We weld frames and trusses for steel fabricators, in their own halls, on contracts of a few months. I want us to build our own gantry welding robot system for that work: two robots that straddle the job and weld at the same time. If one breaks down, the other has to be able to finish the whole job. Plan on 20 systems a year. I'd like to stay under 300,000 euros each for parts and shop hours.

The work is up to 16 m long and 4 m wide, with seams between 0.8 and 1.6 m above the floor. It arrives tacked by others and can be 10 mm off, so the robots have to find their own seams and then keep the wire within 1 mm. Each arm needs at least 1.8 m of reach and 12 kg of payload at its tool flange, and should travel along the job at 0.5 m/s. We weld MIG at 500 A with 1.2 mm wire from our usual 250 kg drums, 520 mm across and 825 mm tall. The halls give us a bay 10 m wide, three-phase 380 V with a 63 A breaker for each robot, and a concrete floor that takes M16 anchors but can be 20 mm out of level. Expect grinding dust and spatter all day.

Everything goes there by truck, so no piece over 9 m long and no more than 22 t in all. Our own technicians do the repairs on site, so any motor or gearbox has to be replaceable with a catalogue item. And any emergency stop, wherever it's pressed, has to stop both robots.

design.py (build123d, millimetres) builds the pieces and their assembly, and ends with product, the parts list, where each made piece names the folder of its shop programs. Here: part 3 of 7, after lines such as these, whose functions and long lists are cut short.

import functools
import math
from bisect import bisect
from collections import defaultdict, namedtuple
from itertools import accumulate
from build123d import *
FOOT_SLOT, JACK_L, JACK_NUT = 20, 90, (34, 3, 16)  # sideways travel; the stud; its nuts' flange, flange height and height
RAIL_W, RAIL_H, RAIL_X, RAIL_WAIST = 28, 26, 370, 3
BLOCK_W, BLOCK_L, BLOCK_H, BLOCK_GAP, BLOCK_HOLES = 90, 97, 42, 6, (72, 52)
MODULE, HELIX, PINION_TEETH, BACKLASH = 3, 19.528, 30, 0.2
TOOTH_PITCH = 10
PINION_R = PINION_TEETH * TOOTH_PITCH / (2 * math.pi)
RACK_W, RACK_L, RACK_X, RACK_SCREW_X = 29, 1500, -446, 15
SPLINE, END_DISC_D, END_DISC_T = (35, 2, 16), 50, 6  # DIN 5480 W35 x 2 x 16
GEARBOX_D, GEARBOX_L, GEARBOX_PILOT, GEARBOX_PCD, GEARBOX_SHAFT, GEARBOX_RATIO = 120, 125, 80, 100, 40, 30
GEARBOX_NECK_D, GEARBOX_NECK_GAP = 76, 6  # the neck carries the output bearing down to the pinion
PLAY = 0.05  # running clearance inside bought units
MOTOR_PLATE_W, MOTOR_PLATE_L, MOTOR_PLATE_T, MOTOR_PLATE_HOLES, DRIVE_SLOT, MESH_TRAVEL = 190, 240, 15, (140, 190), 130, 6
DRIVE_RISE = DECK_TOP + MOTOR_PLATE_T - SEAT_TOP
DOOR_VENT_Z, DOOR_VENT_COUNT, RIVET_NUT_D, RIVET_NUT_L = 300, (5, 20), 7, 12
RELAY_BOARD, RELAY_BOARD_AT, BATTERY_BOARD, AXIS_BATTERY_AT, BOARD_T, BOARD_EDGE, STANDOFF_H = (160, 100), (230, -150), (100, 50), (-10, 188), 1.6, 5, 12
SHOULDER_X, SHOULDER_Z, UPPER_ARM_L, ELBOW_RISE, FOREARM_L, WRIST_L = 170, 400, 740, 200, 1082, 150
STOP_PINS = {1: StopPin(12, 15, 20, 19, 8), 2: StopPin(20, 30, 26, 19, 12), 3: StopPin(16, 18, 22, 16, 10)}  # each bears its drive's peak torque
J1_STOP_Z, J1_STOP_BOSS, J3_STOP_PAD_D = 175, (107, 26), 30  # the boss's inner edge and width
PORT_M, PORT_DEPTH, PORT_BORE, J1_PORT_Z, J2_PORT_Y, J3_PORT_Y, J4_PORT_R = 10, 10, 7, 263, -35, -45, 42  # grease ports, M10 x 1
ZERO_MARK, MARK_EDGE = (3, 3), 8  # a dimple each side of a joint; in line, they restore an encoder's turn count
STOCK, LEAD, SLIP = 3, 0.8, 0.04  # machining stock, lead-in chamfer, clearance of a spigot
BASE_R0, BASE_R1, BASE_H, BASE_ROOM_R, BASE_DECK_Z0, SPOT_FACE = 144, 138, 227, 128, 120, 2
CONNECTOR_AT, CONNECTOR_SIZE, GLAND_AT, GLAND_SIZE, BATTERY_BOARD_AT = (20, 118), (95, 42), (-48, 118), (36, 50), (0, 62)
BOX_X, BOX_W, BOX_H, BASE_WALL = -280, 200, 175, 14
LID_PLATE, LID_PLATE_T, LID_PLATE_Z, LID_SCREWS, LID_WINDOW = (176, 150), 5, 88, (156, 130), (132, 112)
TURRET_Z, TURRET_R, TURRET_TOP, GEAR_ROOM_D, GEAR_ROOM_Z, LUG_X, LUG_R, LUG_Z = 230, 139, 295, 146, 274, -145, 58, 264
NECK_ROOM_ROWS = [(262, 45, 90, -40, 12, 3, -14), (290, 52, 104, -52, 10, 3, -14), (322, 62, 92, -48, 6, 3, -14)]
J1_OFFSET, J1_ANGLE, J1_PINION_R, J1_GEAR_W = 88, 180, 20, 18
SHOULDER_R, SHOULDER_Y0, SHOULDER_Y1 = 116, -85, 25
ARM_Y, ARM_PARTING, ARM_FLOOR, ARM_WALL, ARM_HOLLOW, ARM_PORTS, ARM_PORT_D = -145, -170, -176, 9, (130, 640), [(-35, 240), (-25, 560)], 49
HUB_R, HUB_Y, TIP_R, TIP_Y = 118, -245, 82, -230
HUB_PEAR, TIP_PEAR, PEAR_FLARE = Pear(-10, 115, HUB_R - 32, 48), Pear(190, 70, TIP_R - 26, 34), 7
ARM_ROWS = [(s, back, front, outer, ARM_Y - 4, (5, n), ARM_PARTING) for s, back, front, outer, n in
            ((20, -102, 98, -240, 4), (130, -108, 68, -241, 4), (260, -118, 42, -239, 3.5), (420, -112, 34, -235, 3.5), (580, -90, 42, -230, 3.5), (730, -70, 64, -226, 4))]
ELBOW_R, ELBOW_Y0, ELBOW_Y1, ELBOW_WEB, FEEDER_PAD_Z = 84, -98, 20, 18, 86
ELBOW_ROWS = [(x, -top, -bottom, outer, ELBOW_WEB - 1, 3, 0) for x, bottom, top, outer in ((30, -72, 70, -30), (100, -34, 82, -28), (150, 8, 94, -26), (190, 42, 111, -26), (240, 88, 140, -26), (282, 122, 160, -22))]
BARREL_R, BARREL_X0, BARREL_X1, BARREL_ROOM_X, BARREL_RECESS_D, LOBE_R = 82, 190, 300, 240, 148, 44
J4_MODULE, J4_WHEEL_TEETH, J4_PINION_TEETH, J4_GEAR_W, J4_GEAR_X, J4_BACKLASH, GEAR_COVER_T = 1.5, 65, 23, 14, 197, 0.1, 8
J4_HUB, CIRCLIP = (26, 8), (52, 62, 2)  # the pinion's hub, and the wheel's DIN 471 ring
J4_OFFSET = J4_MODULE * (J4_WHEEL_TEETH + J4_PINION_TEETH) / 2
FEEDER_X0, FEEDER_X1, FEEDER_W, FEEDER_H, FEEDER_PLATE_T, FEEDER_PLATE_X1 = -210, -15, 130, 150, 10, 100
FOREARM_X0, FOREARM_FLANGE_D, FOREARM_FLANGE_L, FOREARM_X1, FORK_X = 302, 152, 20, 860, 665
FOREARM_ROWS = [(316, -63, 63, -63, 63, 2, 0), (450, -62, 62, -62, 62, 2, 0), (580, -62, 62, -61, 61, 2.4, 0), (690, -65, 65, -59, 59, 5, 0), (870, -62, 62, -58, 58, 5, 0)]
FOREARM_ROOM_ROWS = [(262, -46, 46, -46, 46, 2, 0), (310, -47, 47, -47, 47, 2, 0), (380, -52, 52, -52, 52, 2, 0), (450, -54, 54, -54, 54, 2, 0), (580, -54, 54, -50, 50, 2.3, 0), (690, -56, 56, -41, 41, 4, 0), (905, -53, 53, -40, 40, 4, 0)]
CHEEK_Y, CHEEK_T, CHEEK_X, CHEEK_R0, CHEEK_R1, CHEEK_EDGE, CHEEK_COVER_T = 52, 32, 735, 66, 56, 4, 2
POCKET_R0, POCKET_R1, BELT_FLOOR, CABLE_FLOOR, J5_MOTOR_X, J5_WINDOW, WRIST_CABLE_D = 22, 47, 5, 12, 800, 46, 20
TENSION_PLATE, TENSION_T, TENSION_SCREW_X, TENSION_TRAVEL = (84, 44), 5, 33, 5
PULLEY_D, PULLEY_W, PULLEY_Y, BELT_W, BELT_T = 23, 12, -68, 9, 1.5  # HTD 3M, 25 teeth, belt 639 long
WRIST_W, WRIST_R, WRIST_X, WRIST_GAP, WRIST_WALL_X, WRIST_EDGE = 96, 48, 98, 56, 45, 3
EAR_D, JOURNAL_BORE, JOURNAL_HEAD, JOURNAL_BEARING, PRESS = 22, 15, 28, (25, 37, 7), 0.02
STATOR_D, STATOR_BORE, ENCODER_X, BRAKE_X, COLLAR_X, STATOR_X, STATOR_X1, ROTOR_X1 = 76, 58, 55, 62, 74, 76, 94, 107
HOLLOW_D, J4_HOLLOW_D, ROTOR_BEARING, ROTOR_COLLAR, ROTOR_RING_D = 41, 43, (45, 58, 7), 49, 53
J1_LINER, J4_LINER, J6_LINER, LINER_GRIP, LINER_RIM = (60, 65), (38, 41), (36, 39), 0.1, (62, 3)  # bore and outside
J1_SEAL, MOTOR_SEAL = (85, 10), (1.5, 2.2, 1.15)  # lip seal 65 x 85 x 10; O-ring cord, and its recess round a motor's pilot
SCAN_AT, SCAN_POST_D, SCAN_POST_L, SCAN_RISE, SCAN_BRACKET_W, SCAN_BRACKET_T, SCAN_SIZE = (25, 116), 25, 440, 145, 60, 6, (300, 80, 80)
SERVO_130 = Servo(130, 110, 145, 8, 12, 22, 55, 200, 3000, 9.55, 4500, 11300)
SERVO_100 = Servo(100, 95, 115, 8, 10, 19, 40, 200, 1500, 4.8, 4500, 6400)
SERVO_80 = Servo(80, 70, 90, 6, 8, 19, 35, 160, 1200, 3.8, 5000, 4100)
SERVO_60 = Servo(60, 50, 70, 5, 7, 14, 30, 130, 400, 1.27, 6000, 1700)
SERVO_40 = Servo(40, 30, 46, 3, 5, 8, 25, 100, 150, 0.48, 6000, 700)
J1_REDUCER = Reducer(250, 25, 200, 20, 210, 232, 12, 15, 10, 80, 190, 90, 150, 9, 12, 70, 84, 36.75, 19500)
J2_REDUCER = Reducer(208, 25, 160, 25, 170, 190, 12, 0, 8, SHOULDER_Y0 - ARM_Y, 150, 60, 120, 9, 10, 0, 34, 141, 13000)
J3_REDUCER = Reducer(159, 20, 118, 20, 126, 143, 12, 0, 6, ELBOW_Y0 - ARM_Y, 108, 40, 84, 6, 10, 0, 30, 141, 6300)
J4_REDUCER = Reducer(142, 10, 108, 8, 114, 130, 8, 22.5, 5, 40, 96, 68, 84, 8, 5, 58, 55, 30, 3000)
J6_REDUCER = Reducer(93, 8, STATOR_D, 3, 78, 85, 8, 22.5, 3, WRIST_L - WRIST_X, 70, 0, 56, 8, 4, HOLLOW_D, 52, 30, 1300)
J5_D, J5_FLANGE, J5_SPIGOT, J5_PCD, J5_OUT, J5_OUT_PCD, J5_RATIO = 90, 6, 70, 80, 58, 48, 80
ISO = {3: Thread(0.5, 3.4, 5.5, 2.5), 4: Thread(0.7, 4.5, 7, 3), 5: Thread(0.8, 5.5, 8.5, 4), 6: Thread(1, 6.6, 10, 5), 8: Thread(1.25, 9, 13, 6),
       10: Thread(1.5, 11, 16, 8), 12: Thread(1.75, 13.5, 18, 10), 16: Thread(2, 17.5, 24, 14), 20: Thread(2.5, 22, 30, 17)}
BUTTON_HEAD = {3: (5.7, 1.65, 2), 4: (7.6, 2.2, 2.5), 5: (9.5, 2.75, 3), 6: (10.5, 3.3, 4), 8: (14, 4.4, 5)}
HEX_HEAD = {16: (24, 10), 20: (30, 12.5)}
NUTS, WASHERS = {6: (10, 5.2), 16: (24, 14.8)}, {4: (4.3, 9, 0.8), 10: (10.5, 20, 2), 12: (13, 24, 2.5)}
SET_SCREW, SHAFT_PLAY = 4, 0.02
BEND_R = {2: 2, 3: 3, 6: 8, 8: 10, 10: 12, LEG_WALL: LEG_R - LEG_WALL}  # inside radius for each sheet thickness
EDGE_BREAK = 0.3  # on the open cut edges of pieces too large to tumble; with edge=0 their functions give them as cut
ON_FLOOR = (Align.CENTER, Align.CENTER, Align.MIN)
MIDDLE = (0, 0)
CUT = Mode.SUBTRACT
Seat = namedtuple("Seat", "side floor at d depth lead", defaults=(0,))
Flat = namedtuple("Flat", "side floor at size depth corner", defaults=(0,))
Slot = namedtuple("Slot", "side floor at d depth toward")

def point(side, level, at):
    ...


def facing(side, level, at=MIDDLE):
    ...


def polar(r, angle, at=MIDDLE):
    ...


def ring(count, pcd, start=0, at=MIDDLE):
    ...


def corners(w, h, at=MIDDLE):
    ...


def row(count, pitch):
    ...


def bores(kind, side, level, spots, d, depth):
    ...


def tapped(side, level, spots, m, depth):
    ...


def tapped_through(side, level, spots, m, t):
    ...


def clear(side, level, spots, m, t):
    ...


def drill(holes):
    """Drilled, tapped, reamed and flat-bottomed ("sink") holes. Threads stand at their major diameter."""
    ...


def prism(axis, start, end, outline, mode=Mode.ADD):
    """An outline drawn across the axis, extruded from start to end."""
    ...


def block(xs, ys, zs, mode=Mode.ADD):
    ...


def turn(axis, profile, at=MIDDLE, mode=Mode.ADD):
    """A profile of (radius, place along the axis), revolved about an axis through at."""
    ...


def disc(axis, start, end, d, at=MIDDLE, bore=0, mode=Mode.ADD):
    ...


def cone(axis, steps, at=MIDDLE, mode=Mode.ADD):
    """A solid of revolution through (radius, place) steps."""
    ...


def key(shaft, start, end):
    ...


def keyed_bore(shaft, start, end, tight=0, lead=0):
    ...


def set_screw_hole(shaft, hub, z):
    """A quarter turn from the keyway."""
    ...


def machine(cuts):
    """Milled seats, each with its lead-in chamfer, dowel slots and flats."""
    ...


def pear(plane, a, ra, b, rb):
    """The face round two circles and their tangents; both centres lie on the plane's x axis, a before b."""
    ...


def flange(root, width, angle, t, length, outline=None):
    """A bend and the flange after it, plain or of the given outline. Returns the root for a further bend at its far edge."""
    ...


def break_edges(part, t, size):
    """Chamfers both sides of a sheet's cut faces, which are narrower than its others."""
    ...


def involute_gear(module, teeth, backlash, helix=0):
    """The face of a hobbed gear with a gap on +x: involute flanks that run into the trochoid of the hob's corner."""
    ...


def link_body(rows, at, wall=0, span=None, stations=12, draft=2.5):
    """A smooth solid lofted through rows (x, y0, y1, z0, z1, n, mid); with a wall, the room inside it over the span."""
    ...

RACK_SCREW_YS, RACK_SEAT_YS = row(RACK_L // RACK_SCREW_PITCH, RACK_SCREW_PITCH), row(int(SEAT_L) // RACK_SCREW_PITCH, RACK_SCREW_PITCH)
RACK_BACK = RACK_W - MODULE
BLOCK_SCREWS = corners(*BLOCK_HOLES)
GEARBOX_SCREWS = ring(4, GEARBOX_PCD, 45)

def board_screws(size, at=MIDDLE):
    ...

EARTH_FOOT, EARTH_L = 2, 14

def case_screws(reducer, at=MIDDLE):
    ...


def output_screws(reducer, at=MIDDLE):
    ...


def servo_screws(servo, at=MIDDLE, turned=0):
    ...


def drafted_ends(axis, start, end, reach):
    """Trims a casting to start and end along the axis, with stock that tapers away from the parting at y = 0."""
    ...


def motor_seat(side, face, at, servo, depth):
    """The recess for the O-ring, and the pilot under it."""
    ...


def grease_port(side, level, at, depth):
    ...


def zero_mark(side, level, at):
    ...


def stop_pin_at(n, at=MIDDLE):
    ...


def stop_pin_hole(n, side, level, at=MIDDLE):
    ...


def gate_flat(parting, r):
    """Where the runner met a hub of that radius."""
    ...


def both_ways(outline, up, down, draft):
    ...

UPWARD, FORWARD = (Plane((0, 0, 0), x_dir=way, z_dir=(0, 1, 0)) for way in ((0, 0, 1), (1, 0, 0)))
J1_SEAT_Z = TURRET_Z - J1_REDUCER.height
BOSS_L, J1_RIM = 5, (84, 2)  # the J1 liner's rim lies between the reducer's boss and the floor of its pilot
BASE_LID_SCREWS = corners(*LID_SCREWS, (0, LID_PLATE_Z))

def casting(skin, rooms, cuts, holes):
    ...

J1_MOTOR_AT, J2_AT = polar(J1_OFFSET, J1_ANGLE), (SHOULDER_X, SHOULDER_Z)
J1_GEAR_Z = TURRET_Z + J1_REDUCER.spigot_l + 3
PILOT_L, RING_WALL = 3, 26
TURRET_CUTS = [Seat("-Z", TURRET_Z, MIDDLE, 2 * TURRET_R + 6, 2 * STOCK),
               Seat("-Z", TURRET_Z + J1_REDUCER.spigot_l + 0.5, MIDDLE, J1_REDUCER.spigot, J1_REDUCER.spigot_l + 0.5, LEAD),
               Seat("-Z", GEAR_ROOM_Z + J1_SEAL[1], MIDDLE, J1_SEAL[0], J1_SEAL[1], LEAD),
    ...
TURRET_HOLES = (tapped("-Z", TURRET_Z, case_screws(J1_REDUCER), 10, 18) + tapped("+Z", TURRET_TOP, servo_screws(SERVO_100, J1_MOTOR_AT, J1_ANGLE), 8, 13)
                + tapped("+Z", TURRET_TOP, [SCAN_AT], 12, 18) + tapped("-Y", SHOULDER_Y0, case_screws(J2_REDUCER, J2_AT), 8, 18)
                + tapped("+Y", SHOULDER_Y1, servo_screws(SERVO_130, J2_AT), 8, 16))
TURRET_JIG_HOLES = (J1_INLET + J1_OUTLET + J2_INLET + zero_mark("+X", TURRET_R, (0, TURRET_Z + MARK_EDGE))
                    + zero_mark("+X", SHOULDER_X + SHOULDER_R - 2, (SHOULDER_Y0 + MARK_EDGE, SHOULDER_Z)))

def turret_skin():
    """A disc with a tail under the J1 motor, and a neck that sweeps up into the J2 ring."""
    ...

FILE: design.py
@functools.cache
def turret_rooms():
    spigot, floor, hollow = J1_REDUCER.spigot / 2 - STOCK, TURRET_Z + J1_REDUCER.spigot_l - STOCK, J1_REDUCER.bore / 2
    with BuildPart() as gears:
        turn("Z", [(0, TURRET_Z - 70), (spigot - 4, TURRET_Z - 25), (spigot, TURRET_Z - 5), (spigot, floor), (GEAR_ROOM_D / 2, floor), (GEAR_ROOM_D / 2, GEAR_ROOM_Z), (hollow, GEAR_ROOM_Z),
                   (hollow, TURRET_TOP + 8), (hollow - 6, TURRET_TOP + 35), (0, TURRET_TOP + 50)])
        add(link_body(NECK_ROOM_ROWS, UPWARD, stations=5))
    with BuildPart() as shoulder:
        ring_core(J2_REDUCER, SERVO_130, SHOULDER_Y0, SHOULDER_Y1, J2_AT)
    return [gears.part, shoulder.part]


def ring_core(reducer, servo, y0, y1, at):
    """The core through a joint's ring: the reducer's seat on one side, the motor's on the other."""
    big, small, step = reducer.spigot / 2 - STOCK, servo.pilot / 2 - STOCK, y0 + reducer.spigot_l + 2
    cone("Y", [(big - 4, y0 - 50), (big, y0 - STOCK), (big, step), (big - 2, y1 - RING_WALL - 4), (small, y1 - RING_WALL + 4), (small, y1 + STOCK), (small - 4, y1 + 50)], at)


def make_turret():
    return casting(turret_skin(), turret_rooms(), TURRET_CUTS, TURRET_HOLES + TURRET_JIG_HOLES)


J3_AT = (0, UPPER_ARM_L)
UPPER_ARM_CUTS = [cut for at, r, reducer in ((MIDDLE, HUB_R, J2_REDUCER), (J3_AT, TIP_R, J3_REDUCER))
                  for cut in (Seat("+Y", ARM_Y, at, 2 * r + 4, STOCK), Seat("+Y", ARM_FLOOR - 1, at, reducer.boss, ARM_Y - ARM_FLOOR + 1, LEAD))]
UPPER_ARM_GATE = gate_flat(ARM_PARTING, HUB_R)
UPPER_ARM_SCREWS = output_screws(J2_REDUCER) + output_screws(J3_REDUCER, J3_AT)
UPPER_ARM_HOLES = clear("+Y", ARM_Y, UPPER_ARM_SCREWS, 10, ARM_Y - ARM_FLOOR) + bores("sink", "-Y", ARM_FLOOR - 1, UPPER_ARM_SCREWS, 22, SPOT_FACE + 1)
J2_STOP_HOLE, J3_STOP_HOLE = stop_pin_hole(2, "+Y", ARM_Y), stop_pin_hole(3, "+Y", ARM_Y, J3_AT)  # in the big hub's solid rim, and in a pad beside the small hub
J3_STOP_FACE = Seat("+Y", ARM_Y, stop_pin_at(3, J3_AT), J3_STOP_PAD_D + 4, STOCK)
UPPER_ARM_JIG_HOLES = (J2_STOP_HOLE + J3_STOP_HOLE + zero_mark("+X", HUB_R, (ARM_Y - MARK_EDGE, 0))
                       + zero_mark("+Z", UPPER_ARM_L + TIP_R, (0, ARM_Y - MARK_EDGE)))


def hub_hollow(at, shape, y, grow):
    lean = math.radians(shape.lean)
    plane = Plane(point("Y", y, at), x_dir=(math.sin(lean), 0, math.cos(lean)), z_dir=(0, 1, 0))
    return pear(plane, 0, shape.big + grow, shape.length, shape.small + grow).face()


@functools.cache
def upper_arm_skin():
    """A bowed beam between two hubs, each with a pear-shaped hollow for its screws."""
    with BuildPart() as part:
        add(link_body(ARM_ROWS, UPWARD))
        for at, r, y in ((MIDDLE, HUB_R, HUB_Y), (J3_AT, TIP_R, TIP_Y)):
            cone("Y", [(r - 9, y), (r - 5, y + 3), (r - 3, y + 9), (r, ARM_PARTING), (r - 1.2, ARM_Y + STOCK)], at)
        cone("Y", [(J3_STOP_PAD_D / 2 + 1, ARM_PARTING), (J3_STOP_PAD_D / 2, ARM_Y + STOCK)], J3_STOP_FACE.at)
        for at, shape, y in ((MIDDLE, HUB_PEAR, HUB_Y), (J3_AT, TIP_PEAR, TIP_Y)):
            loft([hub_hollow(at, shape, ARM_FLOOR, 0), hub_hollow(at, shape, y - 1, PEAR_FLARE)], ruled=True, mode=CUT)
    return part.part


@functools.cache
def upper_arm_rooms():
    """The core hangs by two prints, which leave the harness its ports. It forks round the hubs' hollows, so that no heavy place stays beside them"""
    with BuildPart() as part:
        add(link_body(ARM_ROWS, UPWARD, ARM_WALL, ARM_HOLLOW, 8))
        for at, shape in ((MIDDLE, HUB_PEAR), (J3_AT, TIP_PEAR)):
            extrude(hub_hollow(at, shape, HUB_Y, PEAR_FLARE + ARM_WALL), ARM_Y - HUB_Y, dir=(0, 1, 0), mode=CUT)
        for at in ARM_PORTS:
            cone("Y", [(ARM_PORT_D / 2 + 2, ARM_PARTING - 10), (ARM_PORT_D / 2 - 2, ARM_Y + 30)], at)
    return [part.part]


def make_upper_arm():
    return casting(upper_arm_skin(), upper_arm_rooms(), [*UPPER_ARM_CUTS, J3_STOP_FACE, UPPER_ARM_GATE], UPPER_ARM_HOLES + UPPER_ARM_JIG_HOLES)


J4_AT, J4_MOTOR_AT = (0, ELBOW_RISE), (J4_OFFSET, ELBOW_RISE)
J4_SEAT_X = FOREARM_X0 - J4_REDUCER.height
GEAR_COVER_SCREWS = [polar(BARREL_R - 14, angle, J4_AT) for angle in (70, 140, 220, 290)]
GEAR_COVER_DOWELS = [polar(BARREL_R - 14, angle, J4_AT) for angle in (105, 255)]
FEEDER_PLATE_SCREWS, FEEDER_SCREWS = [(40, 0), (85, 0)], corners(80, 80, (-150, 0))
BARREL_FACE = ((J4_OFFSET + LOBE_R - BARREL_R) / 2, ELBOW_RISE), (J4_OFFSET + LOBE_R + BARREL_R + 4, 2 * BARREL_R + 4)
ELBOW_CUTS = [Seat("-Y", ELBOW_Y0, MIDDLE, 2 * ELBOW_R + 4, STOCK),
              Seat("-Y", ELBOW_Y0 + J3_REDUCER.spigot_l + 0.5, MIDDLE, J3_REDUCER.spigot, J3_REDUCER.spigot_l + 0.5, LEAD),
              Seat("+Y", ELBOW_Y1, MIDDLE, 2 * ELBOW_R + 4, STOCK),
              *motor_seat("+Y", ELBOW_Y1, MIDDLE, SERVO_80, RING_WALL),
              Flat("+Z", FEEDER_PAD_Z, (FEEDER_PLATE_X1 / 2, 0), (FEEDER_PLATE_X1 + 6, 2 * ELBOW_WEB + 6), 2 * STOCK),
              gate_flat(0, ELBOW_R),
              Flat("+X", BARREL_X1, *BARREL_FACE, 2 * STOCK),
              Seat("+X", J4_SEAT_X, J4_AT, BARREL_RECESS_D, BARREL_X1 - J4_SEAT_X, LEAD),
              Seat("+X", J4_SEAT_X - BOSS_L - 1, J4_AT, J4_REDUCER.boss, BOSS_L + 1, LEAD),
              Flat("-X", BARREL_X0, *BARREL_FACE, 2 * STOCK),
              Seat("-X", BARREL_ROOM_X, J4_AT, J4_MODULE * J4_WHEEL_TEETH + 9, BARREL_ROOM_X - BARREL_X0),
              Seat("-X", J4_GEAR_X + J4_GEAR_W + 5, J4_MOTOR_AT, J4_MODULE * J4_PINION_TEETH + 9, J4_GEAR_X + J4_GEAR_W + 5 - BARREL_X0)]
ELBOW_HOLES = (tapped("-Y", ELBOW_Y0, case_screws(J3_REDUCER), 6, 17) + tapped("+Y", ELBOW_Y1, servo_screws(SERVO_80), 6, 14) + tapped("+Z", FEEDER_PAD_Z, FEEDER_PLATE_SCREWS, 8, 18)
               + clear("+X", J4_SEAT_X, output_screws(J4_REDUCER, J4_AT), 5, J4_SEAT_X - BARREL_ROOM_X) + tapped("-X", BARREL_X0, GEAR_COVER_SCREWS, 5, 14)
               + bores("ream", "-X", BARREL_X0, GEAR_COVER_DOWELS, 6, 14))
J3_INLET = grease_port("-X", -ELBOW_R, (J3_PORT_Y, 0), ELBOW_R - J3_REDUCER.spigot / 2 + 2 * STOCK)
ELBOW_JIG_HOLES = J3_INLET + zero_mark("+Z", ELBOW_R - 2, (0, ELBOW_Y0 + MARK_EDGE)) + zero_mark("+Z", ELBOW_RISE + BARREL_R, (BARREL_X1 - MARK_EDGE, 0))


@functools.cache
def elbow_skin():
    """The J3 ring, a neck that rises forward, and the J4 barrel with a lobe for its motor's pinion."""
    pad = FEEDER_PAD_Z + STOCK + 1
    with BuildPart() as part:
        disc("X", BARREL_X0 - 10, BARREL_X1 + 10, 2 * BARREL_R, J4_AT)
        turn("X", [(0, BARREL_X0 - 10), (LOBE_R, BARREL_X0 - 10), (LOBE_R, BARREL_ROOM_X - 12), (0, BARREL_ROOM_X + 30)], J4_MOTOR_AT)
        drafted_ends("X", BARREL_X0, BARREL_X1, J4_OFFSET + LOBE_R + 2)
        cone("Y", [(ELBOW_R - 2.5, ELBOW_Y0 - STOCK), (ELBOW_R, 0), (ELBOW_R - 1.2, ELBOW_Y1 + STOCK)])
        with BuildSketch(Plane.XZ) as seat:
            with Locations((FEEDER_PLATE_X1 / 2, pad - 18)):
                RectangleRounded(FEEDER_PLATE_X1, 36, 4)
        both_ways(seat.sketch, ELBOW_WEB, ELBOW_WEB, 3)
        add(link_body(ELBOW_ROWS, FORWARD, stations=10))
    return part.part


@functools.cache
def elbow_rooms():
    room, recess, hollow = J4_MODULE * J4_WHEEL_TEETH / 2, BARREL_RECESS_D / 2 - STOCK, J4_REDUCER.hub / 2 + STOCK
    with BuildPart() as barrel:
        turn("X", [(0, BARREL_X0 - 60), (room - 4, BARREL_X0 - 35), (room, BARREL_X0 - 6), (room, BARREL_ROOM_X - STOCK), (hollow, BARREL_ROOM_X - STOCK), (hollow, J4_SEAT_X + STOCK),
                   (recess, J4_SEAT_X + STOCK), (recess, BARREL_X1 + 6), (recess - 4, BARREL_X1 + 35), (0, BARREL_X1 + 70)], J4_AT)
    with BuildPart() as joint:
        ring_core(J3_REDUCER, SERVO_80, ELBOW_Y0, ELBOW_Y1, MIDDLE)
    return [barrel.part, joint.part]


def make_elbow_housing():
    return casting(elbow_skin(), elbow_rooms(), ELBOW_CUTS, ELBOW_HOLES + ELBOW_JIG_HOLES)


J5_AT, J5_MOTOR_AT, WRIST_CABLE_AT = (FOREARM_L, 0), (J5_MOTOR_X, 0), (CHEEK_X + 10, 0)
CHEEK_SCREWS, CHEEK_COVER_SCREWS = corners(132, 80, (778, 0)), corners(230, 96, (875, 0))
CHEEK_DOWELS = {y: [(692, 12 * y), (J5_MOTOR_X, 40 * y)] for y in (-1, 1)}
FOREARM_CUTS = [Seat("-X", FOREARM_X0, MIDDLE, FOREARM_FLANGE_D + 4, 2 * STOCK),
                Seat("-X", FOREARM_X0 + J4_REDUCER.spigot_l + 0.5, MIDDLE, J4_REDUCER.spigot, J4_REDUCER.spigot_l + 0.5, LEAD),
                Flat("+X", FOREARM_X1, MIDDLE, (124, 132), 2 * STOCK),
                *(cut for side, y in (("-Y", -1), ("+Y", 1))
                  for cut in (Flat(side, y * CHEEK_Y, ((FORK_X + FOREARM_X1 + 10) / 2, 0), (FOREARM_X1 + 10 - FORK_X, 140), 9), Flat(side, y * 34, J5_MOTOR_AT, (J5_WINDOW, J5_WINDOW), CHEEK_Y - 34, 5.5)))]
FOREARM_HOLES = (tapped("-X", FOREARM_X0, case_screws(J4_REDUCER), 5, 12) + bores("drill", "+Y", CHEEK_Y, [WRIST_CABLE_AT], WRIST_CABLE_D, 16)
                 + [h for side, y in (("-Y", -1), ("+Y", 1)) for h in tapped_through(side, y * CHEEK_Y, CHEEK_SCREWS, 8, 18) + bores("ream", side, y * CHEEK_Y, CHEEK_DOWELS[y], 6, 20)])
FOREARM_MARK = zero_mark("+Z", FOREARM_FLANGE_D / 2, (FOREARM_X0 + MARK_EDGE, 0))


@functools.cache
def forearm_skin():
    with BuildPart() as part:
        add(link_body(FOREARM_ROWS, FORWARD))
        cone("X", [(FOREARM_FLANGE_D / 2, FOREARM_X0 - 10), (FOREARM_FLANGE_D / 2, FOREARM_X0 + FOREARM_FLANGE_L), (50, FOREARM_X0 + 2.5 * FOREARM_FLANGE_L)])
        drafted_ends("X", FOREARM_X0, FOREARM_X1, FOREARM_FLANGE_D / 2 + 2)
    return part.part


@functools.cache
def forearm_rooms():
    """The wall grows from the middle toward both ends, where the risers feed it."""
    with BuildPart() as part:
        add(link_body(FOREARM_ROOM_ROWS, FORWARD))
        drafted_ends("X", FOREARM_ROOM_ROWS[0][0] + 8, FOREARM_ROOM_ROWS[-1][0] - 8, FOREARM_FLANGE_D / 2)
    return [part.part]


def make_forearm():
    return casting(forearm_skin(), forearm_rooms(), FOREARM_CUTS, FOREARM_HOLES + FOREARM_MARK)


# ================================================================ Wrist and arm fittings
CHEEK_OUT = CHEEK_Y + CHEEK_T
J5_CASE_SCREWS, J5_OUT_SCREWS = ring(8, J5_PCD, 22.5), ring(6, J5_OUT_PCD, 30)

CHEEK_SINK, CHEEK_DOWEL_DEPTH = 20, 12
CHEEK_SLOTS = {y: Slot(inner, y * (CHEEK_Y + CHEEK_DOWEL_DEPTH), CHEEK_DOWELS[y][0], 6, CHEEK_DOWEL_DEPTH, CHEEK_DOWELS[y][1]) for inner, y in (("+Y", -1), ("-Y", 1))}


def cheek_holes(inner, outer, y):
    return (clear(inner, y * CHEEK_Y, CHEEK_SCREWS, 8, CHEEK_T - CHEEK_SINK) + bores("ream", inner, y * CHEEK_Y, CHEEK_DOWELS[y][1:], 6, CHEEK_DOWEL_DEPTH)
            + bores("sink", outer, y * CHEEK_OUT, CHEEK_SCREWS, 14, CHEEK_SINK) + tapped(outer, y * CHEEK_OUT, CHEEK_COVER_SCREWS, 4, 10))


TENSION_SCREWS = [(x, 0) for x in row(2, 2 * TENSION_SCREW_X)]
TENSION_PLATE_HOLES = tapped_through("+Z", 0, servo_screws(SERVO_40), SERVO_40.screw, TENSION_T)
BELT_CHEEK_CUTS = [Seat("-Y", 1 - CHEEK_Y, J5_AT, J5_SPIGOT, BELT_FLOOR + 1, 0.5), Flat("-Y", 1 - CHEEK_Y, J5_MOTOR_AT, (J5_WINDOW, J5_WINDOW), BELT_FLOOR + 1, 5.5)]
BELT_CHEEK_HOLES = (cheek_holes("+Y", "-Y", -1) + tapped_through("+Y", -CHEEK_Y, [(FOREARM_L + x, z) for x, z in J5_CASE_SCREWS], 3, BELT_FLOOR)
                    + tapped_through("+Y", -CHEEK_Y, [(J5_MOTOR_X + x, z) for x, z in TENSION_SCREWS], 4, BELT_FLOOR))
JOURNAL_Y = CHEEK_Y + 3
CABLE_CHEEK_CUTS = [Seat("+Y", JOURNAL_Y, J5_AT, JOURNAL_BEARING[1] - 0.75 * PRESS, CHEEK_Y + CABLE_FLOOR - JOURNAL_Y, 0.5), Seat("+Y", CHEEK_Y - 1, J5_AT, JOURNAL_BEARING[1] - 4, 4)]
CABLE_CHEEK_HOLES = cheek_holes("-Y", "+Y", 1) + bores("drill", "-Y", CHEEK_Y, [WRIST_CABLE_AT], WRIST_CABLE_D, CABLE_FLOOR + 1)
CHEEK_MARK = zero_mark("+X", FOREARM_L + CHEEK_R1, (CHEEK_Y + MARK_EDGE, 0))


def side_plane(y):
    return Plane((0, y, 0), x_dir=(1, 0, 0), z_dir=(0, math.copysign(1, y), 0))


def cheek(y, floor, cuts, holes):
    with BuildPart() as part:
        extrude(pear(side_plane(y * CHEEK_Y), CHEEK_X, CHEEK_R0, FOREARM_L, CHEEK_R1), CHEEK_T)
        chamfer(part.faces().sort_by(Axis.Y)[0 if y < 0 else -1].edges(), CHEEK_EDGE)
        extrude(pear(side_plane(y * (CHEEK_Y + floor)), CHEEK_X, POCKET_R0, FOREARM_L, POCKET_R1), CHEEK_T, mode=CUT)
        machine([*cuts, CHEEK_SLOTS[y]])
        drill(holes)
    return part.part


def make_belt_cheek():
    """The fork's driven side: J5 motor, belt and reducer."""
    return cheek(-1, BELT_FLOOR, BELT_CHEEK_CUTS, BELT_CHEEK_HOLES)


def make_cable_cheek():
    """The fork's other side: the wrist's bearing and the J6 cable."""
    return cheek(1, CABLE_FLOOR, CABLE_CHEEK_CUTS, CABLE_CHEEK_HOLES + CHEEK_MARK)


def make_tension_plate():
    """Carries the J5 motor. Its slots tension the belt, and two screws free the motor from outside"""
    with BuildPart() as part:
        with BuildSketch():
            RectangleRounded(*TENSION_PLATE, 6)
            Circle(SERVO_40.pilot / 2 + 0.15, mode=CUT)
            with Locations(*TENSION_SCREWS):
                SlotCenterToCenter(TENSION_TRAVEL, ISO[4].clear + 0.5, mode=CUT)
        extrude(amount=-TENSION_T)
        drill(TENSION_PLATE_HOLES)
    return part.part


def make_cheek_cover(edge=EDGE_BREAK):
    with BuildPart() as part:
        extrude(pear(side_plane(CHEEK_OUT), CHEEK_X, CHEEK_R0 - CHEEK_EDGE, FOREARM_L, CHEEK_R1 - CHEEK_EDGE), CHEEK_COVER_T)
        break_edges(part, CHEEK_COVER_T, edge)
        drill(clear("+Y", CHEEK_OUT + CHEEK_COVER_T, CHEEK_COVER_SCREWS, 4, CHEEK_COVER_T))
    return part.part


WRIST_LEAD_AT = polar(STATOR_D / 2 - 4, 50)
WRIST_CUTS = [*(Seat(side, y * (WRIST_GAP / 2 - 1), MIDDLE, EAR_D, (WRIST_W - WRIST_GAP) / 2 + 1, 0.5) for side, y in (("+Y", 1), ("-Y", -1))),
              Seat("+X", ENCODER_X, MIDDLE, STATOR_D, WRIST_X - ENCODER_X, 0.5),
              Seat("+X", ENCODER_X - ROTOR_BEARING[2], MIDDLE, ROTOR_BEARING[1], ROTOR_BEARING[2], 0.5),
              Seat("+X", WRIST_WALL_X - 1, MIDDLE, ROTOR_BEARING[1] - 4, 4),
              Flat("-X", WRIST_WALL_X, MIDDLE, (WRIST_GAP, 2 * WRIST_R + 4), WRIST_R + WRIST_WALL_X)]
WRIST_HOLES = tapped("-Y", -WRIST_W / 2, J5_OUT_SCREWS, 4, 11) + tapped("+X", WRIST_X, case_screws(J6_REDUCER), 3, 9) + bores("drill", "+X", ENCODER_X, [WRIST_LEAD_AT], 6, ENCODER_X - WRIST_WALL_X + 1)
WRIST_MARKS = zero_mark("+Y", WRIST_W / 2, (CHEEK_R1 + MARK_EDGE, 0)) + zero_mark("+Z", WRIST_R, (WRIST_X - MARK_EDGE, 0))


def wrist_outline():
    with BuildSketch(Plane.XZ) as outline:
        Circle(WRIST_R)
        Rectangle(WRIST_X, 2 * WRIST_R, align=(Align.MIN, Align.CENTER))
    return outline.sketch


def make_wrist_body():
    """Two ears on the J5 axis, with room between them for the torch cable, and the housing of the hollow J6 motor."""
    with BuildPart() as part:
        extrude(wrist_outline(), WRIST_W / 2, both=True)
        chamfer(part.faces().filter_by(Plane.XZ).edges(), WRIST_EDGE)
        machine(WRIST_CUTS)
        drill(WRIST_HOLES + WRIST_MARKS)
    return part.part


def sleeve(bore, steps, holes=(), lead=0.5):
    """A bored piece whose outside runs through (diameter, from, to) steps; its ends are chamfered."""
    outside = [(d / 2, z) for d, z0, z1 in steps for z in (z0, z1)]
    (r0, z0), (r1, z1) = outside[0], outside[-1]
    with BuildPart() as part:
        turn("Z", [(bore / 2, z0), (r0 - lead, z0), (r0, z0 + lead), *outside[1:-1], (r1, z1 - lead), (r1 - lead, z1), (bore / 2, z1)])
        if holes:
            drill(holes)
    return part.part


JOURNAL_END = JOURNAL_Y + JOURNAL_BEARING[2]
JOURNAL_STEPS = [(EAR_D + 3 * PRESS, WRIST_GAP / 2, WRIST_W / 2), (JOURNAL_BEARING[0] + PRESS / 2, WRIST_W / 2, JOURNAL_END), (JOURNAL_HEAD, JOURNAL_END, JOURNAL_END + 4)]
ROTOR_SHAFT_STEPS = [(ROTOR_BEARING[0] + PRESS / 2, ENCODER_X - ROTOR_BEARING[2], COLLAR_X), (ROTOR_COLLAR, COLLAR_X, STATOR_X), (ROTOR_BEARING[0], STATOR_X, ROTOR_X1)]


def make_wrist_journal():
    return sleeve(JOURNAL_BORE, JOURNAL_STEPS)


def make_rotor_shaft():
    """Brake hub, encoder ring and bearing are pressed on up to its collar; the magnets are glued on beyond it."""
    return sleeve(HOLLOW_D, ROTOR_SHAFT_STEPS)


# Liners keep the cables off the hollow shafts that spin round them. Each is held by its rim; z runs from its free end
J1_LINER_L, J4_LINER_L, J6_LINER_L = TURRET_TOP + 10 - J1_SEAT_Z + BOSS_L, FOREARM_X0 + 12 - BARREL_X0 + GEAR_COVER_T, WRIST_L - WRIST_WALL_X
GEAR_COVER_BORE, LINER_PCD, J6_LINER_RIM = J4_HOLLOW_D + 2, 54, (46, 1.5)
J1_LINER_STEPS = [(J1_LINER[1], 0, J1_LINER_L - 30), (J1_REDUCER.bore + 2 * PRESS, J1_LINER_L - 30, J1_LINER_L), (J1_RIM[0], J1_LINER_L, J1_LINER_L + J1_RIM[1])]
J4_LINER_STEPS = [(J4_LINER[1], 0, J4_LINER_L - GEAR_COVER_T), (GEAR_COVER_BORE - LINER_GRIP, J4_LINER_L - GEAR_COVER_T, J4_LINER_L), (LINER_RIM[0], J4_LINER_L, J4_LINER_L + LINER_RIM[1])]
J6_LINER_STEPS = [(J6_LINER[1], 0, J6_LINER_L - 12), (J6_REDUCER.bore + LINER_GRIP, J6_LINER_L - 12, J6_LINER_L), (J6_LINER_RIM[0], J6_LINER_L, J6_LINER_L + J6_LINER_RIM[1])]
J4_LINER_HOLES = clear("+Z", J4_LINER_L + LINER_RIM[1], ring(2, LINER_PCD, 90), 3, LINER_RIM[1])


def make_j1_liner():
    """Hardened and ground, as the J1 seal runs on it."""
    return sleeve(J1_LINER[0], J1_LINER_STEPS)


def make_j4_liner():
    return sleeve(J4_LINER[0], J4_LINER_STEPS, J4_LINER_HOLES)


def make_j6_liner():
    return sleeve(J6_LINER[0], J6_LINER_STEPS)


def make_j4_wheel():
    with BuildPart() as part:
        extrude(involute_gear(J4_MODULE, J4_WHEEL_TEETH, J4_BACKLASH), J4_GEAR_W, dir=(0, 0, 1))
        keyed_bore(J4_REDUCER.hub, 0, J4_GEAR_W, lead=0.5)
    return part.part


J4_PINION_HOLES = set_screw_hole(SERVO_60.shaft, J4_HUB[0], J4_GEAR_W + J4_HUB[1] / 2)


def make_j4_pinion():
    with BuildPart() as part:
        extrude(involute_gear(J4_MODULE, J4_PINION_TEETH, J4_BACKLASH), J4_GEAR_W, dir=(0, 0, 1))
        disc("Z", J4_GEAR_W, J4_GEAR_W + J4_HUB[1], J4_HUB[0])
        keyed_bore(SERVO_60.shaft, 0, J4_GEAR_W + J4_HUB[1], lead=0.5)
        drill(J4_PINION_HOLES)
    return part.part


GEAR_COVER_CUTS = [Seat("-X", BARREL_X0 + 1, at, d, GEAR_COVER_T + 1, 0.5) for at, d in ((J4_MOTOR_AT, SERVO_60.pilot), (J4_AT, GEAR_COVER_BORE))]
GEAR_COVER_X, LINER_SCREWS = BARREL_X0 - GEAR_COVER_T, ring(2, LINER_PCD, 90, J4_AT)
GEAR_COVER_HOLES = (tapped_through("-X", GEAR_COVER_X, servo_screws(SERVO_60, J4_MOTOR_AT), 5, GEAR_COVER_T) + tapped_through("-X", GEAR_COVER_X, LINER_SCREWS, 3, GEAR_COVER_T)
                    + clear("-X", GEAR_COVER_X, GEAR_COVER_SCREWS, 5, GEAR_COVER_T) + bores("ream", "-X", GEAR_COVER_X, GEAR_COVER_DOWELS[:1], 6, GEAR_COVER_T + 2))
GEAR_COVER_SLOT = Slot("-X", BARREL_X0 + 1, GEAR_COVER_DOWELS[1], 6, GEAR_COVER_T + 1, GEAR_COVER_DOWELS[0])
J4_INLET = grease_port("-X", GEAR_COVER_X, polar(J4_PORT_R, 180, J4_AT), GEAR_COVER_T)[:1]


def make_gear_cover():
    with BuildPart() as part:
        extrude(pear(facing("+X", BARREL_X0 - GEAR_COVER_T, J4_AT), 0, BARREL_R - 2, J4_OFFSET, LOBE_R - 2), GEAR_COVER_T)
        machine([*GEAR_COVER_CUTS, GEAR_COVER_SLOT])
        drill(GEAR_COVER_HOLES + J4_INLET)
    return part.part


def make_feeder_plate(edge=EDGE_BREAK):
    half = [(FEEDER_X0, FEEDER_W / 2), (FEEDER_X1 - 70, FEEDER_W / 2), (0, ELBOW_WEB), (FEEDER_PLATE_X1, ELBOW_WEB)]
    with BuildPart() as part:
        prism("Z", 0, FEEDER_PLATE_T, half + [(x, -y) for x, y in reversed(half)])
        break_edges(part, FEEDER_PLATE_T, edge)
        drill(clear("-Z", 0, FEEDER_PLATE_SCREWS + FEEDER_SCREWS, 8, FEEDER_PLATE_T))
    return part.part


CONNECTOR_SCREWS = [(CONNECTOR_AT[0] + y, CONNECTOR_AT[1]) for y in row(2, CONNECTOR_SIZE[0] - 12)]
CONNECTOR_PLATE_HOLES = (tapped_through("-X", BOX_X - LID_PLATE_T, CONNECTOR_SCREWS, 4, LID_PLATE_T)
                         + tapped_through("-X", BOX_X - LID_PLATE_T, board_screws(BATTERY_BOARD, BATTERY_BOARD_AT), 3, LID_PLATE_T))


def make_connector_plate():
    with BuildPart() as part:
        with BuildSketch(Plane.YZ.offset(BOX_X)):
            with Locations((0, LID_PLATE_Z)):
                RectangleRounded(*LID_PLATE, 8)
            with Locations(CONNECTOR_AT):
                RectangleRounded(CONNECTOR_SIZE[0] - 28, CONNECTOR_SIZE[1] - 10, 3, mode=CUT)
            with Locations(GLAND_AT):
                RectangleRounded(*GLAND_SIZE, 6, mode=CUT)
        extrude(amount=-LID_PLATE_T)
        drill(CONNECTOR_PLATE_HOLES + clear("-X", BOX_X - LID_PLATE_T, BASE_LID_SCREWS, 5, LID_PLATE_T))
    return part.part


SCAN_POST_HOLES = tapped("-Z", 0, [MIDDLE], 12, 20) + tapped("+Z", SCAN_POST_L, [MIDDLE], 12, 20)
SCAN_WEB_Y = -32
SCAN_SCREWS = [(x, SCAN_RISE) for x in row(2, SCAN_BRACKET_W - 24)]


def make_scanner_post():
    with BuildPart() as part:
        Cylinder(SCAN_POST_D / 2, SCAN_POST_L, align=ON_FLOOR)
        drill(SCAN_POST_HOLES)
    return part.part


def make_scanner_bracket():
    t = SCAN_BRACKET_T
    corner = t + BEND_R[t]
    with BuildPart() as part:
        block((-SCAN_BRACKET_W / 2, SCAN_BRACKET_W / 2), (SCAN_WEB_Y + corner, 20), (0, t))
        flange(Plane((0, SCAN_WEB_Y + corner, 0), x_dir=(-1, 0, 0), z_dir=(0, 0, 1)), SCAN_BRACKET_W, 90, t, SCAN_RISE + 12 - corner)
        drill(clear("-Z", 0, [MIDDLE], 12, t) + clear("-Y", SCAN_WEB_Y, SCAN_SCREWS, 6, t))
    return part.part


# ================================================================ Standard parts
def shank(m, length):
    cone("Z", [(m / 2 - 0.4, -length), (m / 2, 0.4 - length), (m / 2, 0)])


def hexagon(across, start, end, mode=Mode.ADD):
    prism("Z", start, end, ring(6, across / math.cos(math.radians(30))), mode)


def make_cap_screw(m, length):
    with BuildPart() as part:
        shank(m, length)
        cone("Z", [(ISO[m].head / 2, 0), (ISO[m].head / 2, 0.9 * m), (ISO[m].head / 2 - 0.1 * m, m)])
        hexagon(ISO[m].key, 0.45 * m, m, CUT)
    return part.part


def make_button_screw(m, length):
    d, height, socket = BUTTON_HEAD[m]
    with BuildPart() as part:
        shank(m, length)
        cone("Z", [(d / 2, 0), (d / 2, 0.2 * height), (0.4 * d, 0.65 * height), (0.26 * d, height)])
        hexagon(socket, 0.3 * height, height, CUT)
    return part.part


def make_hex_bolt(m, length):
    with BuildPart() as part:
        shank(m, length)
        hexagon(HEX_HEAD[m][0], 0, HEX_HEAD[m][1])
    return part.part


def make_set_screw():
    with BuildPart() as part:
        shank(SET_SCREW, SET_SCREW)
        hexagon(2, -1.5, 0, CUT)
    return part.part


def make_nut(m):
    across, height = NUTS[m]
    with BuildPart() as part:
        hexagon(across, 0, height)
        disc("Z", 0, height, m, mode=CUT)
    return part.part


def make_flange_nut():
    d, rim, height = JACK_NUT
    with BuildPart() as part:
        disc("Z", 0, rim, d)
        hexagon(NUTS[16][0], 0, height)
        disc("Z", 0, height, 16, mode=CUT)
    return part.part


def make_washer(m):
    bore, d, t = WASHERS[m]
    return make_ring(bore, d, 0, t)


def make_rivet_nut():
    """Flush with the sheet, as set; its bulge isn't drawn"""
    return make_ring(5, RIVET_NUT_D + 0.05, -RIVET_NUT_L, 0)


def make_earth_stud():
    """Its nut clamps the wire's lug on the foot; the lug isn't drawn"""
    with BuildPart() as part:
        cone("Z", [(6, 0), (6, EARTH_FOOT), (3, EARTH_FOOT), (3, EARTH_L - 0.4), (2.6, EARTH_L)])
    return part.part


def make_grease_nipple():
    with BuildPart() as part:
        shank(PORT_M, PORT_DEPTH - 3)
        hexagon(11, 0, 4)
        cone("Z", [(2.5, 4), (2.5, 7), (3.25, 9), (2, 12)])
        disc("Z", 3 - PORT_DEPTH, 12, 2, mode=CUT)
    return part.part


def make_grease_plug():
    """Taken out while grease is pumped in, it lets air and old grease out."""
    with BuildPart() as part:
        shank(PORT_M, PORT_DEPTH - 2)
        hexagon(5, -4, 0, CUT)
    return part.part


def make_stop_pin(n):
    m, thread, d, height, socket = STOP_PINS[n]
    with BuildPart() as part:
        shank(m, thread)
        cone("Z", [(d / 2, 0), (d / 2, height - 1), (d / 2 - 1, height)])
        hexagon(socket, height - 7, height, CUT)
    return part.part


def make_pin(d, length):
    with BuildPart() as part:
        cone("Z", [(0.4 * d, 0), (d / 2, d / 10), (d / 2, length - d / 10), (0.4 * d, length)])
    return part.part


def make_stud(m, length):
    with BuildPart() as part:
        shank(m, length)
    return part.part


def make_ring(bore, d, start, end):
    with BuildPart() as part:
        disc("Z", start, end, d, bore=bore)
    return part.part


def make_circlip():
    bore, d, t = CIRCLIP
    with BuildPart() as part:
        disc("Z", 0, t, d, bore=bore)
        block((-d / 2 - 2.3, -bore / 2 - 0.5), (-8, 8), (0, t))  # lugs for the pliers
        block((-d, 0), (-2, 2), (0, t), CUT)
        drill(bores("drill", "+Z", t, [(-d / 2 + 1, y) for y in (-5, 5)], 2.5, t + 1))
    return part.part


def make_bearing_inner(size):
    return make_ring(size[0], size[0] + 3.8, 0, size[2])


def make_bearing_outer(size):
    with BuildPart() as part:
        turn("Z", [(size[0] / 2 + 1.95, 0.3), (size[1] / 2 - 1.9, 0.3), (size[1] / 2 - 1.9, 0), (size[1] / 2, 0), (size[1] / 2, size[2]), (size[1] / 2 - 1.9, size[2]),
                   (size[1] / 2 - 1.9, size[2] - 0.3), (size[0] / 2 + 1.95, size[2] - 0.3)])
    return part.part


O_RING_CORD, O_RING_GROOVE, O_RING_Z = 2, (2.8, 1.6), -8


def o_ring_bore(reducer):
    return reducer.spigot - 2 * O_RING_GROOVE[1] - 0.4


def make_o_ring(reducer):
    with BuildPart() as part:
        Torus((o_ring_bore(reducer) + O_RING_CORD) / 2, O_RING_CORD / 2)
    return part.part


def make_motor_o_ring(servo):
    with BuildPart() as part:
        Torus((servo.pilot + MOTOR_SEAL[0]) / 2, MOTOR_SEAL[0] / 2)
    return part.part


def make_j1_seal():
    """Its lip faces the grease and runs on the liner."""
    r, lip, width = J1_SEAL[0] / 2 + 0.1, J1_LINER[1] / 2 - 0.2, J1_SEAL[1]
    with BuildPart() as part:
        turn("Z", [(r, 0), (r, width), (lip + 2, width), (lip, 3), (lip + 2, 1), (lip + 4, width - 3), (r - 2.5, width - 3), (r - 2.5, 0)])
    return part.part


SPACER_HOLES = tapped("+Z", STANDOFF_H, [MIDDLE], 3, 6)


def make_spacer():
    with BuildPart() as part:
        shank(3, 5)
        hexagon(5.5, 0, STANDOFF_H)
        drill(SPACER_HOLES)
    return part.part


# ================================================================ Guides, racks and drives
def rail_outline(play=0):
    w, waist = RAIL_W / 2 + play, RAIL_W / 2 - RAIL_WAIST + play
    half = [(w, 0), (w, 8), (waist, 11), (waist, 16), (w, 19), (w, RAIL_H + play)]
    return half + [(-x, z) for x, z in reversed(half)]


def make_rail(start, end, screw_ys):
    spots = [(0, y) for y in screw_ys]
    with BuildPart() as part:
        prism("Y", start, end, rail_outline())
        drill(clear("+Z", RAIL_H, spots, 8, RAIL_H) + bores("sink", "+Z", RAIL_H, spots, 14, 12))
    return part.part


BLOCK_TAPS = tapped("+Z", BLOCK_H, BLOCK_SCREWS, 10, 16)


def make_guide_block():
    half = [(30, BLOCK_GAP), (30, BLOCK_H - 16), (BLOCK_W / 2, BLOCK_H - 16), (BLOCK_W / 2, BLOCK_H)]
    with BuildPart() as part:
        prism("Y", -35, 35, half + [(-x, z) for x, z in reversed(half)])
        block((-29, 29), (-BLOCK_L / 2, BLOCK_L / 2), (BLOCK_GAP, BLOCK_H - 2))  # end caps with their seals
        prism("Y", -BLOCK_L, BLOCK_L, rail_outline(PLAY), CUT)
        drill(BLOCK_TAPS)
    return part.part


def make_rack():
    """Its pitch plane is x = 0, with a tooth on y = 0 at its foot."""
    slope = math.tan(math.radians(20)) / math.cos(math.radians(HELIX))
    tip, root, count = TOOTH_PITCH / 4 - MODULE * slope, TOOTH_PITCH / 4 + 1.25 * MODULE * slope, RACK_L // TOOTH_PITCH + 5
    teeth = [(x, c + y, 0) for c in row(count, TOOTH_PITCH) for x, y in ((1.25 * MODULE, -root), (-MODULE, -tip), (-MODULE, tip), (1.25 * MODULE, root))]
    back = [(RACK_BACK, teeth[-1][1], 0), (RACK_BACK, teeth[0][1], 0)]
    spots = [(RACK_SCREW_X, y) for y in RACK_SCREW_YS]
    with BuildPart() as part:
        add(Solid.extrude(Face(Wire.make_polygon(teeth + back)), (0, RACK_W * math.tan(math.radians(HELIX)), RACK_W)))
        block((-RACK_W, RACK_W), (-RACK_L / 2, RACK_L / 2), (-1, RACK_W + 1), Mode.INTERSECT)
        drill(clear("+Z", RACK_W, spots, 8, RACK_W) + bores("sink", "+Z", RACK_W, spots, 14, 9))
    return part.part


def spline(start, end, play=0, mode=Mode.ADD):
    """Its involute flanks are drawn straight"""
    d, module, teeth = SPLINE
    tip, root = d / 2 - 0.1 * module + play, d / 2 - 1.1 * module + play
    prism("Z", start, end, [polar(r, (k + share) * 360 / teeth) for k in range(teeth) for r, share in ((root, -0.34), (tip, -0.16), (tip, 0.16), (root, 0.34))], mode)


def make_pinion():
    twist = math.degrees(RACK_W * math.tan(math.radians(HELIX)) / PINION_R)
    with BuildPart() as part:
        add(Solid.extrude_linear_with_rotation(involute_gear(MODULE, PINION_TEETH, BACKLASH, HELIX), (0, 0, 0), (0, 0, RACK_W), twist))
        spline(0, RACK_W, SHAFT_PLAY, CUT)
    return part.part


def servo_outline(s):
    """A square whose corners are cut back, so that a driver reaches the flange's screws."""
    h = s.frame / 2
    c = (s.pcd / 2 - ISO[s.screw].head / 2 - 1) * math.sqrt(2) - h
    return [(h, -c), (h, c), (c, h), (-c, h), (-h, c), (-h, -c), (-c, -h), (c, -h)]


def servo_levels(s):
    """Where the rotor's core starts and ends, and where stator and brake end."""
    return s.flange + 6, 0.6 * s.length - 6, 0.6 * s.length, 0.83 * s.length


def make_servo_stator(s):
    core0, core1, end, _ = servo_levels(s)
    with BuildPart() as part:
        with BuildSketch():
            RectangleRounded(s.frame, s.frame, s.frame / 16)
        extrude(amount=s.flange)
        prism("Z", s.flange, end, servo_outline(s))
        disc("Z", -PILOT_L, 0, s.pilot - SLIP)
        if s.frame > 50:
            disc("X", 0, 0.72 * s.frame, 0.22 * s.frame, (0, 0.45 * s.length))  # keyed power socket
        disc("Z", -PILOT_L, end, s.shaft + 2 * PLAY, mode=CUT)
        disc("Z", core0 - PLAY, core1 + PLAY, 0.55 * s.frame + 1, mode=CUT)
        drill(clear("-Z", 0, servo_screws(s), s.screw, s.flange))
    return part.part


def make_servo_brake(s):
    _, _, start, end = servo_levels(s)
    with BuildPart() as part:
        prism("Z", start, end, servo_outline(s))
        disc("Z", start, end, s.shaft + 2 * PLAY, mode=CUT)
    return part.part


def make_servo_encoder(s):
    start = servo_levels(s)[3]
    with BuildPart() as part:
        cone("Z", [(0.42 * s.frame, start), (0.42 * s.frame, s.length - 3), (0.42 * s.frame - 3, s.length)])
        if s.frame > 50:
            disc("X", 0, 0.6 * s.frame, 0.11 * s.length, (0, 0.91 * s.length))  # keyed signal socket
        disc("Z", start, s.length - 5, s.shaft + 2 * PLAY, mode=CUT)
    return part.part


def make_servo_rotor(s):
    core0, core1, _, _ = servo_levels(s)
    r = (s.shaft - SHAFT_PLAY) / 2
    with BuildPart() as part:
        cone("Z", [(r - 0.5, -s.shaft_l), (r, 0.5 - s.shaft_l), (r, s.length - 8)])
        disc("Z", core0, core1, 0.55 * s.frame)
        key(s.shaft, 1 - s.shaft_l, -0.45 * s.shaft_l)
    return part.part


CARRIER, SUN_D, COUPLING = (90, 20, 55), 18, (40, 62, GEARBOX_L - PILOT_L - 3)
GEARBOX_TAPS = tapped("-Z", 0, GEARBOX_SCREWS, 10, 18) + tapped_through("+Z", GEARBOX_L, servo_screws(SERVO_130), 8, 14)
GEARBOX_END_TAP = tapped("-Z", 0.5 - DRIVE_RISE, [MIDDLE], 10, 22)


def make_gearbox_case():
    nose = RACK_W + GEARBOX_NECK_GAP - DRIVE_RISE
    with BuildPart() as part:
        cone("Z", [(GEARBOX_NECK_D / 2, nose), (GEARBOX_NECK_D / 2, -MOTOR_PLATE_T), (GEARBOX_PILOT / 2 - SLIP / 2, -MOTOR_PLATE_T), (GEARBOX_PILOT / 2 - SLIP / 2, 0), (GEARBOX_D / 2, 0), (GEARBOX_D / 2, 58), (GEARBOX_D / 2 - 2, 60),
                   (GEARBOX_D / 2, 62), (GEARBOX_D / 2, GEARBOX_L - 14)])
        with BuildSketch(Plane.XY.offset(GEARBOX_L)):
            RectangleRounded(SERVO_130.frame, SERVO_130.frame, 8)
        extrude(amount=-14)
        cone("Z", [(GEARBOX_SHAFT / 2 + PLAY, nose), (GEARBOX_SHAFT / 2 + PLAY, CARRIER[1] - PLAY), (CARRIER[0] / 2 + 1, CARRIER[1] - PLAY), (CARRIER[0] / 2 + 1, CARRIER[2] + PLAY), (SUN_D / 2 + PLAY, CARRIER[2] + PLAY),
                   (SUN_D / 2 + PLAY, COUPLING[1] - PLAY), (COUPLING[0] / 2 + 1, COUPLING[1] - PLAY), (COUPLING[0] / 2 + 1, GEARBOX_L - PILOT_L - 1), (SERVO_130.pilot / 2, GEARBOX_L - PILOT_L - 1), (SERVO_130.pilot / 2, GEARBOX_L)], mode=CUT)
        drill(GEARBOX_TAPS)
    return part.part


def make_gearbox_output():
    end, shoulder = 0.5 - DRIVE_RISE, RACK_W - DRIVE_RISE
    with BuildPart() as part:
        cone("Z", [(GEARBOX_SHAFT / 2, shoulder), (GEARBOX_SHAFT / 2, CARRIER[1]), (CARRIER[0] / 2, CARRIER[1]), (CARRIER[0] / 2, CARRIER[2])])
        spline(end, shoulder)
        disc("Z", CARRIER[1] + 8, CARRIER[2], SUN_D + 1, mode=CUT)
        drill(GEARBOX_END_TAP)
    return part.part


def make_gearbox_sun():
    with BuildPart() as part:
        cone("Z", [(SUN_D / 2, CARRIER[1] + 9), (SUN_D / 2, COUPLING[1]), (COUPLING[0] / 2, COUPLING[1]), (COUPLING[0] / 2, COUPLING[2])])
        keyed_bore(SERVO_130.shaft, GEARBOX_L - SERVO_130.shaft_l, COUPLING[2], tight=SHAFT_PLAY + 2 * PRESS)
    return part.part


def reducer_levels(r):
    """The main bearing's two faces, and the floor of the input's room."""
    return 0.12 * r.height, 0.4 * r.height, 0.62 * r.height


def reducer_outlet(r):
    """A solid reducer's grease leaves through the middle of its inner member."""
    return [] if r.bore else grease_port("+Z", r.height + BOSS_L, MIDDLE, r.height + BOSS_L - reducer_levels(r)[2] + 1)


def reducer_taps(r):
    return tapped("+Z", r.height, output_screws(r), r.out_screw, 2 * r.out_screw) + reducer_outlet(r)[:1]


def make_reducer_case(r):
    """z = 0 is the flange's seat; the spigot lies below it, the inner member's face above."""
    z0, z1, _ = reducer_levels(r)
    spigot, out = r.spigot / 2 - SLIP / 2, r.out / 2 + PLAY
    with BuildPart() as part:
        turn("Z", [(r.hub / 2 + PLAY, -r.spigot_l), (spigot - 0.5, -r.spigot_l), (spigot, 0.5 - r.spigot_l), (spigot, 0), (r.d / 2, 0), (r.d / 2, r.flange), (r.body / 2, r.flange), (r.body / 2, r.height - 4),
                   (out, r.height - 4), (out, z1 + PLAY), (out + 2, z1 + PLAY), (out + 2, z0 - PLAY), (r.hub / 2 + PLAY, z0 - PLAY)])
        if r.spigot_l > 15:
            disc("Z", O_RING_Z - O_RING_GROOVE[0] / 2, O_RING_Z + O_RING_GROOVE[0] / 2, r.d, bore=r.spigot - 2 * O_RING_GROOVE[1], mode=CUT)
        drill(clear("-Z", 0, case_screws(r), r.screw, r.flange))
    return part.part


def make_reducer_output(r, holes=()):
    z0, z1, floor = reducer_levels(r)
    boss = [(r.boss / 2 - SLIP / 2, r.height), (r.boss / 2 - SLIP / 2, r.height + BOSS_L), (r.bore / 2, r.height + BOSS_L)] if r.boss else [(r.bore / 2, r.height)]
    with BuildPart() as part:
        turn("Z", [(r.hub / 2 + 3, z0), (r.out / 2 + 2, z0), (r.out / 2 + 2, z1), (r.out / 2, z1), (r.out / 2, r.height), *boss, (r.bore / 2, floor), (r.hub / 2 + 0.5, floor), (r.hub / 2 + 0.5, z0 + 4 + PLAY), (r.hub / 2 + 3, z0 + 4 + PLAY)])
        drill([*reducer_taps(r), *reducer_outlet(r)[1:], *holes])
    return part.part


J2_MOTOR_Z, J3_MOTOR_Z, J1_HUB_D = SHOULDER_Y0 - SHOULDER_Y1, ELBOW_Y0 - ELBOW_Y1, 32
HUB_HOLES = {"J1 input gear": set_screw_hole(SERVO_100.shaft, J1_HUB_D, -16), "J2 input gear": set_screw_hole(SERVO_130.shaft, J2_REDUCER.hub - 2, J2_MOTOR_Z + 16),
             "J3 input gear": set_screw_hole(SERVO_80.shaft, J3_REDUCER.hub - 2, J3_MOTOR_Z + 16), "J4 pinion": J4_PINION_HOLES,
             **{kind: set_screw_hole(SERVO_40.shaft, PULLEY_D, PULLEY_W / 2) for kind in ("Motor pulley", "Wrist pulley")}}


def make_input_gear(kind, r, s, motor_z):
    """The cycloidal reducer's input gear, keyed on the motor's shaft."""
    with BuildPart() as part:
        cone("Z", [(r.hub / 2 - 1, motor_z + 8), (r.hub / 2 - 1, -r.spigot_l + 18), (r.hub / 2 - 5, -r.spigot_l + 24), (r.hub / 2 - 5, reducer_levels(r)[1]), (r.hub / 2 - 0.5, reducer_levels(r)[1]), (r.hub / 2 - 0.5, reducer_levels(r)[2] - 1)])
        keyed_bore(s.shaft, motor_z + 8, motor_z + s.shaft_l)
        drill(HUB_HOLES[kind])
    return part.part


def hollow_input(r, start, bore):
    z0, _, floor = reducer_levels(r)
    disc("Z", start, floor - 0.5, r.hub, bore=bore)
    disc("Z", z0, z0 + 4, r.hub + 5, bore=bore)


def make_centre_gear():
    with BuildPart() as part:
        hollow_input(J1_REDUCER, TURRET_Z - J1_GEAR_Z, J1_REDUCER.bore)
        disc("Z", TURRET_Z - J1_GEAR_Z - J1_GEAR_W, TURRET_Z - J1_GEAR_Z, 2 * (J1_OFFSET - J1_PINION_R) - 0.4, bore=J1_REDUCER.bore)
    return part.part


def make_j1_input_gear():
    with BuildPart() as part:
        cone("Z", [(J1_PINION_R, J1_GEAR_Z - TURRET_TOP), (J1_PINION_R, J1_GEAR_Z + J1_GEAR_W - TURRET_TOP), (J1_HUB_D / 2, J1_GEAR_Z + J1_GEAR_W - TURRET_TOP), (J1_HUB_D / 2, -10)])
        keyed_bore(SERVO_100.shaft, -SERVO_100.shaft_l, -10)
        drill(HUB_HOLES["J1 input gear"])
    return part.part
